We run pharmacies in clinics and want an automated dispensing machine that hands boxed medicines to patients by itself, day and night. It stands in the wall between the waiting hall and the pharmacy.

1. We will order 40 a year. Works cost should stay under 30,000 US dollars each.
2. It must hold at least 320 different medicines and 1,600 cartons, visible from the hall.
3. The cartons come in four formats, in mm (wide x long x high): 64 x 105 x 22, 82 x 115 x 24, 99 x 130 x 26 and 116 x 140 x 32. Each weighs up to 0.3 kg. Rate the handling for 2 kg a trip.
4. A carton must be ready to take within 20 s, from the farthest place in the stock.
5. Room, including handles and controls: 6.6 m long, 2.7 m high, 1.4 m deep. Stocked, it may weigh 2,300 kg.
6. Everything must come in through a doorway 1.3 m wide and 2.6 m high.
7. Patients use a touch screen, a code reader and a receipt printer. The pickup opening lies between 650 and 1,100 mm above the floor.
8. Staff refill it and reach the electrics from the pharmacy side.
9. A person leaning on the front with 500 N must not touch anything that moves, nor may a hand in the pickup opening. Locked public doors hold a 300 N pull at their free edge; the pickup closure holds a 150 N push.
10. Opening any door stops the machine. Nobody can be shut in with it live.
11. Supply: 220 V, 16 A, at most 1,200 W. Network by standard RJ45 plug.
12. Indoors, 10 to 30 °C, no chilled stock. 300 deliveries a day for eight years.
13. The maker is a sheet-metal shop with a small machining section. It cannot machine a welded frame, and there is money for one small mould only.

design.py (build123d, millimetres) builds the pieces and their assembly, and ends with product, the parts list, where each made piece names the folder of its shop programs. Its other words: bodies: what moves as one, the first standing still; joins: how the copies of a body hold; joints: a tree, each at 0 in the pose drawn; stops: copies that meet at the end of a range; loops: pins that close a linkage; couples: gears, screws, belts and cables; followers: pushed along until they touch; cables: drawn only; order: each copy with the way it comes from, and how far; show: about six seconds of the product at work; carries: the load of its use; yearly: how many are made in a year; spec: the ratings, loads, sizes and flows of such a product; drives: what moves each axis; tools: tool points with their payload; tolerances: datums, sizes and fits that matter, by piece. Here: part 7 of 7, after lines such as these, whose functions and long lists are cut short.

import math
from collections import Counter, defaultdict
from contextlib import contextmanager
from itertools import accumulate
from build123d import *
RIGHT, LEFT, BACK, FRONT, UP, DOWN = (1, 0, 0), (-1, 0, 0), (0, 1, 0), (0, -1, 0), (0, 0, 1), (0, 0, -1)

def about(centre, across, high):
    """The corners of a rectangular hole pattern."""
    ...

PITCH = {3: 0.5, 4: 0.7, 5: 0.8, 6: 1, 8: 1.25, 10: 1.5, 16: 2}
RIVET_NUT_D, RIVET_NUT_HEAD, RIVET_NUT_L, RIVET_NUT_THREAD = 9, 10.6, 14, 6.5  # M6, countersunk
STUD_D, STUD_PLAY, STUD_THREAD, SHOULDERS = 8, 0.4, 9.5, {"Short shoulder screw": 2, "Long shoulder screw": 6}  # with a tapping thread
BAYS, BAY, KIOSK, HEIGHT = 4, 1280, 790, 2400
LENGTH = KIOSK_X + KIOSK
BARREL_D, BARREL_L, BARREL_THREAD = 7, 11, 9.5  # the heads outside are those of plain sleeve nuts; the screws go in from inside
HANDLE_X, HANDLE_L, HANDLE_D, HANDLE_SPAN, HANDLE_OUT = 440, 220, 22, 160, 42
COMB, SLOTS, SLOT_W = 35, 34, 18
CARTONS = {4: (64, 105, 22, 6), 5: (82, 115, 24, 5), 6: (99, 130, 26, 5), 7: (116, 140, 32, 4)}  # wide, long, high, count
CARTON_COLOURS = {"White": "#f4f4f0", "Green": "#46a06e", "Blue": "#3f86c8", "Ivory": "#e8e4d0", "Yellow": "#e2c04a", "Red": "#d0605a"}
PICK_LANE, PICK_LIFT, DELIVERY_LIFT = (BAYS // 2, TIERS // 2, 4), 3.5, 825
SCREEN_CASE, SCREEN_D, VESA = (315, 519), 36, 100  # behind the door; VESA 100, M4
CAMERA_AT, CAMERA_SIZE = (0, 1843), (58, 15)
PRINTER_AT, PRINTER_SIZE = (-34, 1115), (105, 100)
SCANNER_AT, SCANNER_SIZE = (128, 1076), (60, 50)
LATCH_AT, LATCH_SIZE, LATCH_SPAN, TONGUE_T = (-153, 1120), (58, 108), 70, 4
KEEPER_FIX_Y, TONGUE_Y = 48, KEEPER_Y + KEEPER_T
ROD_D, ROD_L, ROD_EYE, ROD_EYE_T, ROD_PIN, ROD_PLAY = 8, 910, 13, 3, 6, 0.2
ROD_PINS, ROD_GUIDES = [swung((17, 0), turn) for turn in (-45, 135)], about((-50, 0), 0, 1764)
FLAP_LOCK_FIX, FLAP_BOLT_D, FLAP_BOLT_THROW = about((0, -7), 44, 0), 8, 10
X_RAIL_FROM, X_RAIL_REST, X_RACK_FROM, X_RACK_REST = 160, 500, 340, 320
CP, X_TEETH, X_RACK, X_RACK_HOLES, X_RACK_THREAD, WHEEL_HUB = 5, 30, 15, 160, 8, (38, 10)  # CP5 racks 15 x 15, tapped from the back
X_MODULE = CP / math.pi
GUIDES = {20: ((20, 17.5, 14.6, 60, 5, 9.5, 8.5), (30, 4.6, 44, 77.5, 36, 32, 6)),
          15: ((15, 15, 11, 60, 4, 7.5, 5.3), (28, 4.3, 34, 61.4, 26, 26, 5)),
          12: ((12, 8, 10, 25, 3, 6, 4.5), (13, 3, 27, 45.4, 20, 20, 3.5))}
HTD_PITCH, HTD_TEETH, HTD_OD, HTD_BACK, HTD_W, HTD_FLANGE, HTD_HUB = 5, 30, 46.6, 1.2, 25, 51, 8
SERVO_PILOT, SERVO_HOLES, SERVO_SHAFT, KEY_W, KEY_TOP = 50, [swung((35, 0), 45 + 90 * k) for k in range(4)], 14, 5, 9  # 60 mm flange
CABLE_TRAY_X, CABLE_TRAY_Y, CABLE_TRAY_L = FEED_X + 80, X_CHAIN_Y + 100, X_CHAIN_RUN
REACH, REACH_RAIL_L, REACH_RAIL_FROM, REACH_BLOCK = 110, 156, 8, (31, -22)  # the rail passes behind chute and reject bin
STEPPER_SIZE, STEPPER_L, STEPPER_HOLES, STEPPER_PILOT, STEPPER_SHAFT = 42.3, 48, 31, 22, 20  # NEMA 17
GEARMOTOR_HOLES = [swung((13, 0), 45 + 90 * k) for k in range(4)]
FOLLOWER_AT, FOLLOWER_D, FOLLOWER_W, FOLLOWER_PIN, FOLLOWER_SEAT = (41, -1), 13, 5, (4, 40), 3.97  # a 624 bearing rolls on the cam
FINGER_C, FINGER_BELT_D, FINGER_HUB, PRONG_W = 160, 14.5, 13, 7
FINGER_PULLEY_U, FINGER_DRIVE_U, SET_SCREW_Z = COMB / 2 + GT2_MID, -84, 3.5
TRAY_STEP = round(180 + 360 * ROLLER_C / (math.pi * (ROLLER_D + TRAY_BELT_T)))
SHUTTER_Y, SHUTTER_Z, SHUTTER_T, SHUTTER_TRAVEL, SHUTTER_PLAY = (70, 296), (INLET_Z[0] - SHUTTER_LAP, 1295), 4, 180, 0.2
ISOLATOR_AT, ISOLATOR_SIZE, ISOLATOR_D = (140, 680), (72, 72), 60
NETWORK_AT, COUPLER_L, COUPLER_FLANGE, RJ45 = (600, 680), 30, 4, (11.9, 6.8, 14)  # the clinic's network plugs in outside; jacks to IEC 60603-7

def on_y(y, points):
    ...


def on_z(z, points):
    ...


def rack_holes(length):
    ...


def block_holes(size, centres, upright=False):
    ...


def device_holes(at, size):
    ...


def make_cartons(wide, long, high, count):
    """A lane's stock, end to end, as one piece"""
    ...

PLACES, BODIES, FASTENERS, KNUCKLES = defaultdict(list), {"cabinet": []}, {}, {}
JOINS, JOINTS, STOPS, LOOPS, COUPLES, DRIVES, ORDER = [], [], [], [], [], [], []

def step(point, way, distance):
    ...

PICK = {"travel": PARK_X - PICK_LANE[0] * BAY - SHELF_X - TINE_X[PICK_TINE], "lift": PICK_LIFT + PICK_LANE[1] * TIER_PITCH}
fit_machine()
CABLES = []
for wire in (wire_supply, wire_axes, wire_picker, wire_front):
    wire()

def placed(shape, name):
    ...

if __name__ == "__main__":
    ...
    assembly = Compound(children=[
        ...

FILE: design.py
        *placed(make_cartons(*CARTONS[6]), "Yellow cartons 99"),  # Yellow cartons 99
        *placed(make_cartons(*CARTONS[7]), "Yellow cartons 116"),  # Yellow cartons 116
        *placed(make_cartons(*CARTONS[4]), "Red cartons 64"),  # Red cartons 64
        *placed(make_cartons(*CARTONS[5]), "Red cartons 82"),  # Red cartons 82
        *placed(make_cartons(*CARTONS[6]), "Red cartons 99"),  # Red cartons 99
        *placed(make_cartons(*CARTONS[7]), "Red cartons 116"),  # Red cartons 116
    ])


def made(material, finish, names):
    return {name: {"folder": name.lower().replace(" ", "_"), "material": material, "finish": finish} for name in names.split(", ")}


def bought(title, material, finish, grams, **words):
    return {"bought": title, "material": material, "finish": finish, "grams": grams, **words}


def threads(d, depth, points, way=DOWN, male=False, pitch=None):
    return [{"male": male, "d": d, "pitch": pitch or PITCH[d], "from": list(p), "to": list(step(p, way, depth))} for p in points]


def guide(name, title, size, rail_grams, block_grams):
    (*_, screw, _, _), (top, *_, deep) = GUIDES[size]
    return {f"{name} rail": bought(title, "steel", "steel", rail_grams),
            f"{name} block": bought(title, "steel", "steel", block_grams, threads=threads(screw, deep, on_z(top, block_holes(size, [(0, 0)]))))}


def servo(name, title, grams):
    return {f"{name} servo": bought(title, "steel", "black paint", grams), f"{name} output shaft": bought(title, "steel", "steel", 80),
            f"{name} reducer": bought(title, "steel", "aluminium", 1020, threads=threads(5, 10, on_z(0, SERVO_HOLES)))}


def small_motor(name, title, finish, grams, holes, depth):
    return {name: bought(title, "steel", finish, grams, threads=threads(3, depth, on_z(0, holes))), f"{name} shaft": bought(title, "steel", "steel", 7)}


def htd_pulley(words, grams):
    return bought(f"timing pulley HTD 5M, 30 teeth, {words}, bore 14 with keyway", "aluminium", "aluminium", grams,
                  threads=threads(4, 7.2, [(16.5, 0, HTD_HUB / 2 + 1)], LEFT))


def belt(title, grams, finish="black rubber"):
    return bought(title, "rubber", finish, grams, flexible=True)


def device(title, finish, grams, size):
    return bought(title, "ABS", finish, grams, threads=threads(3, 5, on_y(0, device_holes((0, 0), size)), FRONT))


WHITE, BLUE = "#eef1f0 paint", "#0a76d6 paint"
LOCK, LATCH = "centre lock for a pair of 8 mm glass doors, clamp-on, key outside, thumb turn inside", "keyed quarter-turn handle latch with detent and 35 mm tongue"
SCREEN, STOP_STATION = "open-frame touch monitor 21.5 inch, rear mount, 24 V 25 W, VESA 100", "emergency stop station with reset button, 2 NC and 1 NO contacts, 24 V 3 A"
UNIT, AXLE, HINGE = "flange bearing unit UCFL202", "flanged ball bearing F686-2RS, 6 x 13 x 5", "weld-on hinge 60 mm with drive-in pin"
X_CHAIN_NAME, Z_CHAIN_NAME = "cable chain 56 x 25, R55, 60 links, with strain-relief end links", "cable chain 40 x 20, R38, 28 links, with strain-relief end links"
NOSE = "ball-bearing idler pulley GT2, 20 teeth, no flanges, on an inner sleeve 3 x 7"
GUARD = "solenoid guard lock for two leaves, locked by spring, 24 V 0.3 A to release, holds 1300 N, two safety channels, escape release, lead from back or base"
FLAP_CATCH = "solenoid bolt, 8 mm with 10 of stroke, thrown by spring, 24 V 0.3 A to release, continuous duty"
STATION = "control station: emergency stop, key switch whose key comes out in both positions, reset button, 24 V 3 A"
STAY = "slotted door stay 350 long, with riveted bracket"
COUPLER = "RJ45 panel connector, Cat 6 feed-through, M20 x 1.5 with lock nut"
PIECES = {
    **made("mild steel S235", WHITE, "Front post, Kiosk post, Rack post, Rear post, Bay tube, Kiosk tube, Door beam, Aisle tube, Rack tube, "
           "Bolt sleeve, Foot plate, Rear stile"),
    **made("mild steel S235", BLUE, "Door stile, Screen post"),
    **made("steel DC01", WHITE, "Bay floor, Kiosk floor, Partition, Header, Head trim, Plinth, Hook rail, Ceiling, Bay roof, "
           "Kiosk roof, Bay back, Upper back, Loading door, Supply panel, Service panel, End panel, Deck, Lip, Bulkhead, "
           "Mullion, Left jamb, Right jamb"),
    **made("steel DC01", BLUE, "Kiosk front, Kiosk header, Kiosk hook rail, Door jamb, Kiosk door"),
    "Blue header": {"folder": "header", "material": "steel DC01", "finish": BLUE},
    **made("galvanised steel DX51D", "zinc steel", "Control plate, Bay trough, Kiosk trough, Chain guide, Screen bracket, Reject shelf"),
    **made("mild steel S235", "zinc steel", "End stop, Upper end stop, Top stop, Chain arm, Bin carrier, Latch keeper, Rod keeper"),
    **made("mild steel S235", "dark grey paint", "Shaft tube, Shaft end"),
    **made("free-cutting steel 11SMnPb30", "blackened steel", "Roller post, Idler post"),
    **made("steel C45", "blackened steel", "Reach rack, Reach pinion, Shutter rack, Shutter pinion"),
    **made("stainless steel 304", "stainless steel", "Pickup bin, Bin hood, Chute, Reject bin, Tray bed, Blade, Cam bracket, Sensor bracket, Nut strip, Door stop"),
    **made("hardened shaft steel", "steel", "Finger shaft"),
    **made("aluminium 6063-T6", "aluminium", "Column, "
           "Floor beam, Top beam, Kiosk floor beam, Kiosk top beam"),
    **made("aluminium 6061-T6", "aluminium", "Lower trolley, Upper trolley, Hoist plate, Idler plate, Jack block, Lift plate, Belt anchor, "
           "Slide cheek, Motor cheek, Tray back, Tray front, Drive roller, Idle roller, Shaft bracket, Fork, Shutter wall, Shutter, Chute spacer, "
           "Door rail, Mirrored door rail, Clamp strip, Mirrored clamp strip"),
    **made("aluminium 6061-T6", WHITE, "Bezel"),
    **made("aluminium 5052-H32", "aluminium", "Picker cover"),
    **made("aluminium 5052-H32", WHITE, "Grille"),
    **made("aluminium 5052-H32", BLUE, "Scanner sign"),
    **made("acetal (POM)", "white plastic", "Divider, Glide bar, Flap block, Shutter runner, Cam"),
    **made("PC", "#3f8fdc plastic", "Flap"),
    **made("FR4", "green", "Node board"),
    **made("structural steel S355", "zinc steel", "Beam washer"),
    **FASTENERS,
    **{name: {"bought": standard} for name, standard in {
        "Nut M4": "ISO4032 M4", "Nut M10": "ISO4032 M10", "Washer M5": "ISO7089 M5",
        "Washer M8": "ISO7089 M8", "Washer M10": "ISO7089 M10",
        "Sensor nut": "ISO4035 M8x1", "Standoff": "STANDOFF M3x8", "Clinch nut M4": "CLINCH M4",
        "Stop pin": "ISO2338 6x28", "Roller pin": "ISO2338 4x40", "Thin nut M3": "ISO4035 M3", "Retaining clip": "DIN6799 5", "Bearing inner ring": "BEARING 6001",
        "Bearing outer ring": "BEARING 6001", "Cam roller inner ring": "BEARING 624", "Cam roller outer ring": "BEARING 624"}.items()},
    "Clinch nut M3": {"bought": "CLINCH M3", "material": "hardened stainless steel", "finish": "stainless steel"},  # the kind made for 304 sheet
    "Rivet nut": bought("blind rivet nut M6, countersunk head, knurled, sheet 1.5-4, steel", "steel", "zinc steel", 3.5,
                        threads=threads(6, RIVET_NUT_THREAD, [(0, 0, RIVET_NUT_THREAD - RIVET_NUT_L)])),
    "Sleeve nut": bought("sleeve nut M5, plain button head, knurled shank 7 x 11", "stainless steel 304", "stainless steel", 2.8,
                         threads=threads(5, BARREL_THREAD, [(0, 0, -BARREL_L)], UP)),
    "Shim pack": bought("pack of slotted shims 26 x 60, leaves 0.1 to 1, 2 thick as a rule", "stainless steel 304", "stainless steel", 21),
    "Thick washer": bought("washer DIN 7349, 3.2 x 9 x 1", "steel", "zinc steel", 0.4),
    "Flap pin": bought("grooved pin 3 x 20, grooved over half its length, ISO 8745", "stainless steel 304", "stainless steel", 1.1),
    "Levelling foot": bought("levelling foot M16, base 80, with lock nut", "steel", "zinc steel", 320, threads=threads(16, 55, [(0, 0, 95)], male=True)),
    "Glass": bought("toughened glass 602 x 1685 x 8, two holes, polished edges", "glass", "clear", 20300),
    "Glazing channel": bought("glazing channel for 8 mm glass, EPDM", "rubber EPDM", "grey rubber", 29),
    **{f"{hand} pivot plate": bought(f"glass door pivot plate, 8 mm pin, {hand.lower()} hand", "stainless steel 304", "stainless steel", 62)
       for hand in ("Left", "Right")},
    "Pivot socket": bought("flanged plain bush 8 x 10 x 10, polyamide", "PA6", "grey plastic", 0.5),
    "Handle": bought("bar handle 22 x 220, posts 160 apart, faced with gaskets", "stainless steel 304", "stainless steel", 210,
                     threads=threads(6, 14, on_y(0, about((0, 0), 0, HANDLE_SPAN)), FRONT)),
    "Handle bush": bought("shoulder bush for a 12 mm hole in glass, collar 22, polyamide", "PA6", "white plastic", 1.1),
    "Handle disc": bought("washer DIN 440, 6.6 x 22 x 2", "stainless steel 304", "stainless steel", 5.4),
    "Lock case": bought(LOCK, "zinc", "chrome", 380), "Lock bolt": bought(LOCK, "steel", "chrome", 110),
    "Lock strike": bought("strike box for glass door centre lock, clamp-on", "zinc", "chrome", 330),
    "Guard lock": bought(GUARD, "zinc", "light grey paint", 380), "Guard bolt": bought(GUARD, "steel", "steel", 29),
    "Flap lock": bought(FLAP_CATCH, "steel", "zinc steel", 125), "Flap bolt": bought(FLAP_CATCH, "steel", "steel", 22),
    "Cord switch": bought("rope-pull emergency stop switch, latching, 2 NC contacts, 24 V 3 A", "PA6-GF30", "yellow plastic", 190),
    "Cord eye": bought("screw eye with collar, tapping thread ST4.8 x 9.5", "steel", "zinc steel", 16,
                       threads=threads(4.8, STUD_THREAD, [(0, 0, 0)], male=True, pitch=-1.6)),
    "Guard tongue": bought("coded tongue for a guard lock", "stainless steel 304", "stainless steel", 28),
    "Stay bracket": bought(STAY, "stainless steel 304", "stainless steel", 39), "Stay arm": bought(STAY, "stainless steel 304", "stainless steel", 98),
    **{name: bought(f"shoulder screw 8 x {long}, head 13, tapping thread ST4.8 x 9.5", "steel", "zinc steel", round(3.4 + 0.4 * long, 1),
                    threads=threads(4.8, STUD_THREAD, [(0, 0, 0)], male=True, pitch=-1.6)) for name, long in SHOULDERS.items()},
    "Door switch": bought("coded safety switch, two channels, 24 V, holding force 30 N", "ABS", "light grey plastic", 70),
    "Hatch switch": bought("small coded safety switch, two channels, 24 V", "ABS", "light grey plastic", 20),
    **{f"Light grid {half}": bought(f"light grid sensor, {half}, 15 beams at 20 mm, 24 V 0.05 A", "aluminium", "black paint", 70)
       for half in ("emitter", "receiver")},
    "Door magnet": bought("coded actuator magnet 20 x 14 x 7", "ABS", "light grey plastic", 6),
    "LED strip": bought("LED light bar 1100 mm, 24 V 12 W, self-adhesive", "aluminium", "white plastic", 160),
    "Fan": bought("fan 120 x 25, 24 V 3 W", "PBT-GF30", "black plastic", 170),
    "Hinge knuckle": bought(HINGE, "mild steel S235", BLUE, 20), "Rear knuckle": bought(HINGE, "mild steel S235", WHITE, 20),
    "Hinge pin": bought(HINGE, "steel", "zinc steel", 15),
    "Screen": bought(SCREEN, "steel", "black paint", 3900, threads=threads(4, 8, on_y(SCREEN_D, about((0, 0), VESA, VESA)), FRONT)),
    "Screen glass": bought(SCREEN, "glass", "#e6efdc plastic", 620),
    "Face camera": device("panel camera, two lenses, USB 5 V 2 W", "black plastic", 40, CAMERA_SIZE),
    "Printer": device("panel receipt printer 58 mm, 24 V 30 W", "white plastic", 380, PRINTER_SIZE),
    "Scanner": device("panel code scanner, USB 5 V 2 W", "white plastic", 110, SCANNER_SIZE),
    "Speaker": bought("loudspeaker 50 mm, 4 ohm 3 W", "steel", "black paint", 60),
    "Latch": bought(LATCH, "zinc", "chrome", 240, threads=threads(4, 8, on_y(0, about((0, 0), 0, LATCH_SPAN)), FRONT)),
    "Latch handle": bought(LATCH, "zinc", "chrome", 130, threads=threads(4, 11, [(0, TONGUE_Y + TONGUE_T - 0.2, 0)], FRONT)),
    "Latch tongue": bought(LATCH, "steel", "zinc steel", 32),
    "Three-point tongue": bought("three-point cam for a quarter-turn latch, 35 mm tongue, 24 mm throw", "steel", "zinc steel", 34,
                                 threads=threads(4, TONGUE_T, on_y(TONGUE_Y + TONGUE_T, ROD_PINS), FRONT)),
    "Latch rod": bought(f"round latch rod 8 x {ROD_L} with eye", "steel", "zinc steel", 360),
    "Rod screw": bought("shoulder screw 6 x 3.4, head 10, thread M4 with locking patch", "steel", "zinc steel", 2.8,
                        threads=threads(4, TONGUE_T - 0.2, [(0, 0, 0)], male=True)),
    "Rod guide": bought("guide for an 8 mm latch rod, screw-on", "zinc", "zinc steel", 60),
    **guide("Travel", "linear guide size 20, rail 1280 with ends ground for butting, and sealed block", 20, round(2.2 * BAY), 300),
    "Short travel rail": bought("linear guide rail size 20, 500 long, ends ground for butting", "steel", "steel", round(2.2 * X_RAIL_REST)),
    **guide("Lift", "linear guide size 15, rail 1620 with two sealed blocks", 15, 2350, 180),
    **guide("Reach", "miniature linear guide size 12, rail 156 with long block", 12, 98, 54),
    **{name: bought(f"rack CP5, 15 x 15 x {length}, C45, ends cut for butting, tapped M5", "steel C45", "blackened steel", round(1.55 * length),
                    threads=threads(5, X_RACK_THREAD, [(x, X_MODULE - X_RACK, 0) for x in rack_holes(length)], BACK))
       for name, length in (("Travel rack", BAY), ("Short travel rack", X_RACK_REST))},
    "Travel wheel": bought("spur pinion CP5, 30 hardened teeth, 15 wide, bore 14 with keyway", "steel C45", "blackened steel", 260,
                           threads=threads(4, 9.7, [(WHEEL_HUB[0] / 2, 0, HTD_HUB / 2 + 1)], LEFT)),
    "Belt clamp": bought("clamp plate for timing belt HTD 5M x 25", "aluminium", "aluminium", 80),
    "Stage belt": belt("timing belt HTD 350-5M-15", 20), "Lift belt": belt("timing belt HTD 5M x 25, steel cord, 4010 long", 470),
    "Stage pulley": htd_pulley("belt 15", 95), "Lift pulley": htd_pulley("belt 25", 130),
    "Lift idler": bought("idler pulley HTD 5M, 30 teeth, belt 25, seats for two 6001 bearings", "aluminium", "aluminium", 85),
    "Idler spacer": bought("spacer sleeve 12.2 x 16 x 14", "steel", "steel", 9), "Key": bought("parallel key DIN 6885 A 5 x 5 x 63", "steel C45", "steel", 12),
    **servo("Travel", "AC servo motor 220 V 400 W, 1.27 N m, 3000 rpm, absolute encoder, spring-applied 24 V brake, planetary reducer 5:1", 1750),
    **servo("Lift", "AC servo motor 220 V 400 W, 1.27 N m, 3000 rpm, absolute encoder, 24 V brake, planetary reducer 5:1", 1750),
    "Bearing unit": bought(UNIT, "cast iron", "dark green paint", 380),
    "Bearing insert": bought(UNIT, "steel", "steel", 110, threads=threads(4, 6.6, [(14.1, 0, 29.5)], LEFT)),
    "Buffer": bought("rubber buffer 30 x 30, stud M8", "rubber", "black rubber", 40, threads=threads(8, 10, [(0, 0, 0)], male=True)),
    **{name: bought(title, "brass", "nickel", 7, threads=threads(8, 18, [(0, 0, 0)], male=True, pitch=1)) for name, title in {
        "Sensor": "diffuse photoelectric sensor M8 x 1, 24 V PNP", "Inductive sensor": "inductive proximity sensor M8 x 1, flush, range 3 mm, 24 V PNP",
        "Carton sensor": "photoelectric sensor M8 x 1 with background suppression beyond 80 mm, 24 V PNP"}.items()},
    "Slot nut": bought("T-slot nut M6 for slot 8", "steel", "zinc steel", 13, threads=threads(6, 6.4, [(0, 0, 0)])),
    "Travel chain run": bought(X_CHAIN_NAME, "PA6-GF30", "black plastic", 1450), "Travel chain bend": bought(X_CHAIN_NAME, "PA6-GF30", "black plastic", 115),
    "Lift chain run": bought(Z_CHAIN_NAME, "PA6-GF30", "black plastic", 300), "Lift chain bend": bought(Z_CHAIN_NAME, "PA6-GF30", "black plastic", 65),
    **small_motor("Stepper", "stepper motor NEMA 17, 48 long, 1.7 A, 0.55 N m", "black paint", 350, about((0, 0), STEPPER_HOLES, STEPPER_HOLES), 4.5),
    **small_motor("Belt gearmotor", "DC motor with planetary gearbox, 32 mm, 24 V 0.7 A, 19:1, 300 rpm, 0.3 N m", "steel", 230, GEARMOTOR_HOLES, 5.5),
    **small_motor("Shutter gearmotor", "DC motor with planetary gearbox, 32 mm, 24 V 0.2 A, 51:1, 60 rpm, 0.25 N m, stalls at 0.6", "steel", 260, GEARMOTOR_HOLES, 5.5),
    "Axle bearing outer ring": bought(AXLE, "bearing steel 100Cr6", "steel", 2), "Axle bearing inner ring": bought(AXLE, "bearing steel 100Cr6", "steel", 1),
    "Small pulley": bought("timing pulley GT2, 20 teeth, belt 6, bore 6", "aluminium", "aluminium", 5, threads=threads(3, 5, [(8, 0, SET_SCREW_Z)], LEFT)),
    "Finger pulley": bought("timing pulley GT2, 20 teeth, belt 6, bore 6, hub and flange 13", "aluminium", "aluminium", 4,
                            threads=threads(3, 3.5, [(FINGER_HUB / 2, 0, SET_SCREW_Z)], LEFT)),
    "Nose idler": bought(NOSE, "aluminium", "aluminium", 2), "Nose sleeve": bought(NOSE, "bearing steel 100Cr6", "steel", 0.7),
    "Roller spacer": bought("spacer sleeve 4.2 x 6 x 3", "stainless steel 304", "stainless steel", 0.3),
    "Fork bush": bought("flanged plain bush 6 x 8 x 6, bronze", "sintered bronze", "bronze", 1.3),
    "Finger belt": belt("timing belt GT2 360 x 6 with 0.5 grip back", 4, "green rubber"), "Finger drive belt": belt("timing belt GT2 200 x 6", 2),
    "Tray drive belt": belt("timing belt GT2 158 x 6", 1.5),
    "Tray belt": belt("elastic conveyor belt 350 x 160 x 1, endless, with a hard low-friction face, notched guide strip 5 x 3, four cleats 12 high "
                      "and two steel tags, fitted 3% stretched", 92, "green rubber"),
    "Check camera": bought("code-reading camera, USB 5 V 2 W", "aluminium", "black paint", 90),
    "Stop box": bought(STOP_STATION, "PC", "yellow plastic", 210), "Stop head": bought(STOP_STATION, "PC", "red plastic", 30),
    "Reset button": bought(STOP_STATION, "PC", "blue plastic", 15),
    "Service box": bought(STATION, "PC", "yellow plastic", 290), "Service stop head": bought(STATION, "PC", "red plastic", 30),
    "Service key switch": bought(STATION, "zinc", "chrome", 45), "Service reset button": bought(STATION, "PC", "blue plastic", 15),
    "Cable bush": bought("cable bush 10 x 12 x 62 with collar, polyamide", "PA6", "black plastic", 2.6),
    "Grommet": bought("edge grommet for an 80 mm hole", "rubber", "black rubber", 7),
    "Slot grommet": bought("edge grommet for a slot 90 x 12", "rubber", "black rubber", 2),
    "Cable duct": bought("cable duct 30 x 16 with lid, 380 long, self-adhesive", "PVC", "white plastic", 55),
    "Cable clip": bought("rubber-lined cable clip DIN 3016, for 6 mm, band 9", "steel", "zinc steel", 2.5),
    "Clip spacer": bought("spacer sleeve 4.3 x 8 x 22", "aluminium", "aluminium", 2.1),
    "Cable tray": bought(f"cable tray 60 x 25, {CABLE_TRAY_L} long", "galvanised steel DX51D", "zinc steel", round(0.83 * CABLE_TRAY_L)),
    "DIN rail": bought("top-hat rail 35 x 7.5, 400 long", "steel", "zinc steel", 135),
    **{name: bought(title, "PA6", finish, grams) for name, (title, finish, grams) in {
        "Breaker": ("residual-current circuit breaker with overcurrent trip, 230 V 16 A 30 mA, with rail clip", "light grey plastic", 210),
        "Contactor": ("safety contactor 230 V 12 A, coil 24 V, with rail clip", "grey plastic", 480),
        "Safety relay": ("configurable safety relay, 24 V, 20 inputs, 4 outputs of 2 A with delay, with rail clip", "yellow plastic", 240),
        "Terminal row": ("three-level terminal blocks, 14 ways with earth and fuse terminals, 24 A, with rail clip", "grey plastic", 220)}.items()},
    **{name: bought(title, "aluminium", finish, grams) for name, (title, finish, grams) in {
        "Servo drive": ("servo drive 220 V 400 W, 2.8 A, 8.5 A peak, with built-in braking resistor, brake output and safe torque off", "dark grey paint", 900),
        "Power supply": ("enclosed power supply 220 V to 24 V 14.6 A, 350 W", "aluminium", 760),
        "Computer": ("fanless industrial computer 24 V 40 W, with Ethernet, RS-485 and audio amplifier", "black paint", 1600),
        "Mains filter": ("mains filter 250 V 16 A", "nickel", 260)}.items()},
    "Main switch": device("rotary main switch, two poles, 230 V 25 A, panel mount", "red plastic", 190, ISOLATOR_SIZE),
    "Earth lug": bought("earth ring lug M4 with toothed lock washer", "copper", "nickel", 2),
    "Gland": bought("cable gland M20 x 1.5 with lock nut", "PA6", "black plastic", 12, threads=threads(20, 9, [(0, 0, 0)], male=True, pitch=1.5)),
    "Gland nut": bought("cable gland M20 x 1.5 with lock nut", "PA6", "black plastic", 2, threads=threads(20, 5, [(0, 0, 5)], pitch=1.5)),
    "Network coupler": bought(COUPLER, "PA6", "black plastic", 15, threads=threads(20, COUPLER_L, [(0, 0, 0)], male=True, pitch=1.5)),
    "Coupler nut": bought(COUPLER, "PA6", "black plastic", 2, threads=threads(20, 5, [(0, 0, 5)], pitch=1.5)),
    "Picked carton": bought("medicine carton", "card", "#46a06e paint", 35, prop=True),
    **{name: bought(f"row of {count} medicine cartons, {wide} wide", "card", f"{shade} paint", round(count * wide * long * high / 5000), prop=True)
       for colour, shade in CARTON_COLOURS.items() for wide, long, high, count in CARTONS.values() if (name := f"{colour} cartons {wide}") in PLACES},
}

product = {
    "name": "Self-service medicine dispenser",
    "yearly": 40,
    "pieces": PIECES,
    "bodies": BODIES,
    # The lock's halves grip the glass with grub screws of their own, which are left off
    "joins": JOINS,
    # In its wall the kiosk door opens 180 degrees; the range is that of the hinge alone
    "joints": JOINTS,
    "stops": STOPS,
    "loops": LOOPS,
    "couples": COUPLES,
    "followers": [{"joint": "fork", "between": ["Cam roller outer ring-1", "Cam-1"], "toward": -1}],
    "drives": DRIVES,
    "tools": [{"on": "Tray bed-1", "at": list(PLACES["Picked carton"][0].position), "payload_kg": 2}],
    # 220 V 16 A: gland, main switch, breaker, filter, terminals. From there 2 A to the 24 V supply, and through the contactor 5 A to the two
    #   servo drives (2.8 A each, 8.5 A peak). Earth runs from the terminals to the control plate, the frame's partition, the supply panel,
    #   the kiosk's roof, end panel and both doors, and in the motor cables to the column; the bays' frames are bonded by their bolts on bare sleeves.
    # 24 V 14.6 A, fused at the terminals, each by its own lead: computer 1.7 A, screen 1 A, printer 1.3 A, light bars 2 A, fans 0.6 A,
    #   safety relay with contactor 0.5 A and guard locks 2 x 1.2 A; through the contactor and back to the terminals, picker node 4 A at peak,
    #   kiosk node 1.1 A, and the two brakes 0.6 A, by their drives.
    # Travel motor with brake, and encoder: drive 1, two cables through the long chain. Lift motor with brake, and encoder: drive 2, likewise.
    #   Each axis's two end sensors go to its drive's inputs. They see the carriage from 100 mm before the buffer, and the drive then holds it
    #   to 200 mm/s, from which it stops in 2 mm. Each drive's own resistor, of 10 W or more, takes what the sinking lift or the braking column gives back.
    # Picker node, by one 24 V and RS-485 cable through both chains: reach and cam steppers on its stepper drivers, finger and tray gearmotors
    #   on its bridges, the three inductive home sensors and the carton sensor on its inputs. Kiosk node: shutter gearmotor and flap lock on its
    #   bridges, two shutter sensors and the bin's light grid on its inputs. The flap stays bolted until the shutter has shut again, and the
    #   shutter opens only with the flap shut and bolted.
    # Computer: data to screen and printer; face camera, check camera, scanner, speakers, the bus to the drives and, by the terminals, to the nodes.
    #   Prescriptions and payments come over the clinic's network, by the coupler in the supply panel and a patch lead.
    # Safety relay inputs, two channels each: both stop buttons and the aisle's stop cord in series; key switch; kiosk door; loading and service doors in series;
    #   eight guard locks in series; flap; shutter. One each: the two reset buttons. Outputs: torque off, contactor, upper locks, lower locks.
    #   If a door opens, or flap and shutter are both open, both drives brake in 0.1 s, lose their torque after 0.15 s, and the brakes fall in.
    #   The contactor stays in, so the steppers keep their place, the light grid works and the shutter (40 N at stall) shuts; the bays stay locked.
    #   A stop button, the cord, an escape release or the key switch stops the drives likewise, and then drops the contactor.
    #   Only the key switch releases the guard locks, once the contactor is out; whoever enters the aisle takes its key along.
    #   The reset at the back clears only the loading and service doors and the stop button beside it. After anything at the front, the key is turned back and the
    #   reset beside it is pressed; the kiosk door must then be shut within 15 s, and the start confirmed on the screen, with the aisle in view.
    "cables": CABLES,
    "order": ORDER,
    "tolerances": {"Fork": {"features": [{"at": [side * COMB / 2, *FOLLOWER_AT], "size": "H6"} for side in (-1, 1)]}},  # the roller pin's seats
    "carries": [{"on": ["Deck-1"], "newtons": 200}],
    # The fork is lowered, with the belts running on, once two thirds of the carton have passed the teeth; these then stop the next one.
    #   Under a carton shorter than 80 the fingers also lift the next, so the belts run at half speed and the fork is lowered by their running time.
    "show": [{"move": PICK, "seconds": 3.1}, {"move": {"reach": REACH}, "seconds": 0.6}, {"move": {"cam": 180}, "seconds": 0.3},
             {"move": {"fingers": 720}, "seconds": 0.4, "steady": True}, {"move": {"cam": 0, "fingers": 1260}, "seconds": 0.3, "steady": True},
             {"move": {"fingers": 2160}, "seconds": 0.5, "steady": True}, {"move": {"reach": 0}, "seconds": 0.6},
             {"move": {"travel": 0, "lift": DELIVERY_LIFT, "shutter": SHUTTER_TRAVEL}, "seconds": 3.1},
             {"move": {"tray": TRAY_STEP}, "seconds": 0.6, "steady": True}, {"move": {"shutter": 0}, "seconds": 2},
             {"move": {"flap lock": FLAP_BOLT_THROW}, "seconds": 0.1}, {"move": {"flap": 60}, "seconds": 0.5}],
    "spec": {"size": [LENGTH, None, HEIGHT], "volts": 220, "watts": 1200,
             "work": [{"drive": "cam", "by": "motor", "out": "fork", "travel": 10, "newtons": 2700, "rated": 400}],
             # A pull on the locked kiosk door and on a leaf's lower corner, a push on a leaf's lower stop and on the flap, and the column striking its stops at full speed
             "loads": [{"on": "Latch keeper-1", "newtons": 300, "way": FRONT}, {"on": "Door stop-1", "newtons": 300, "way": BACK},
                       {"on": "Rod keeper-1", "newtons": 300, "way": FRONT}, {"on": "Guard lock-2", "newtons": 300, "way": FRONT},
                       {"joint": "flap", "newtons": 150}, {"on": "End stop-1", "newtons": 2800, "way": LEFT, "at": list(PLACES["Buffer"][0].position)},
                       {"on": "Upper end stop-1", "newtons": 1400, "way": LEFT, "at": list(PLACES["Buffer"][2].position)}],
             "grams": 1400000},
}
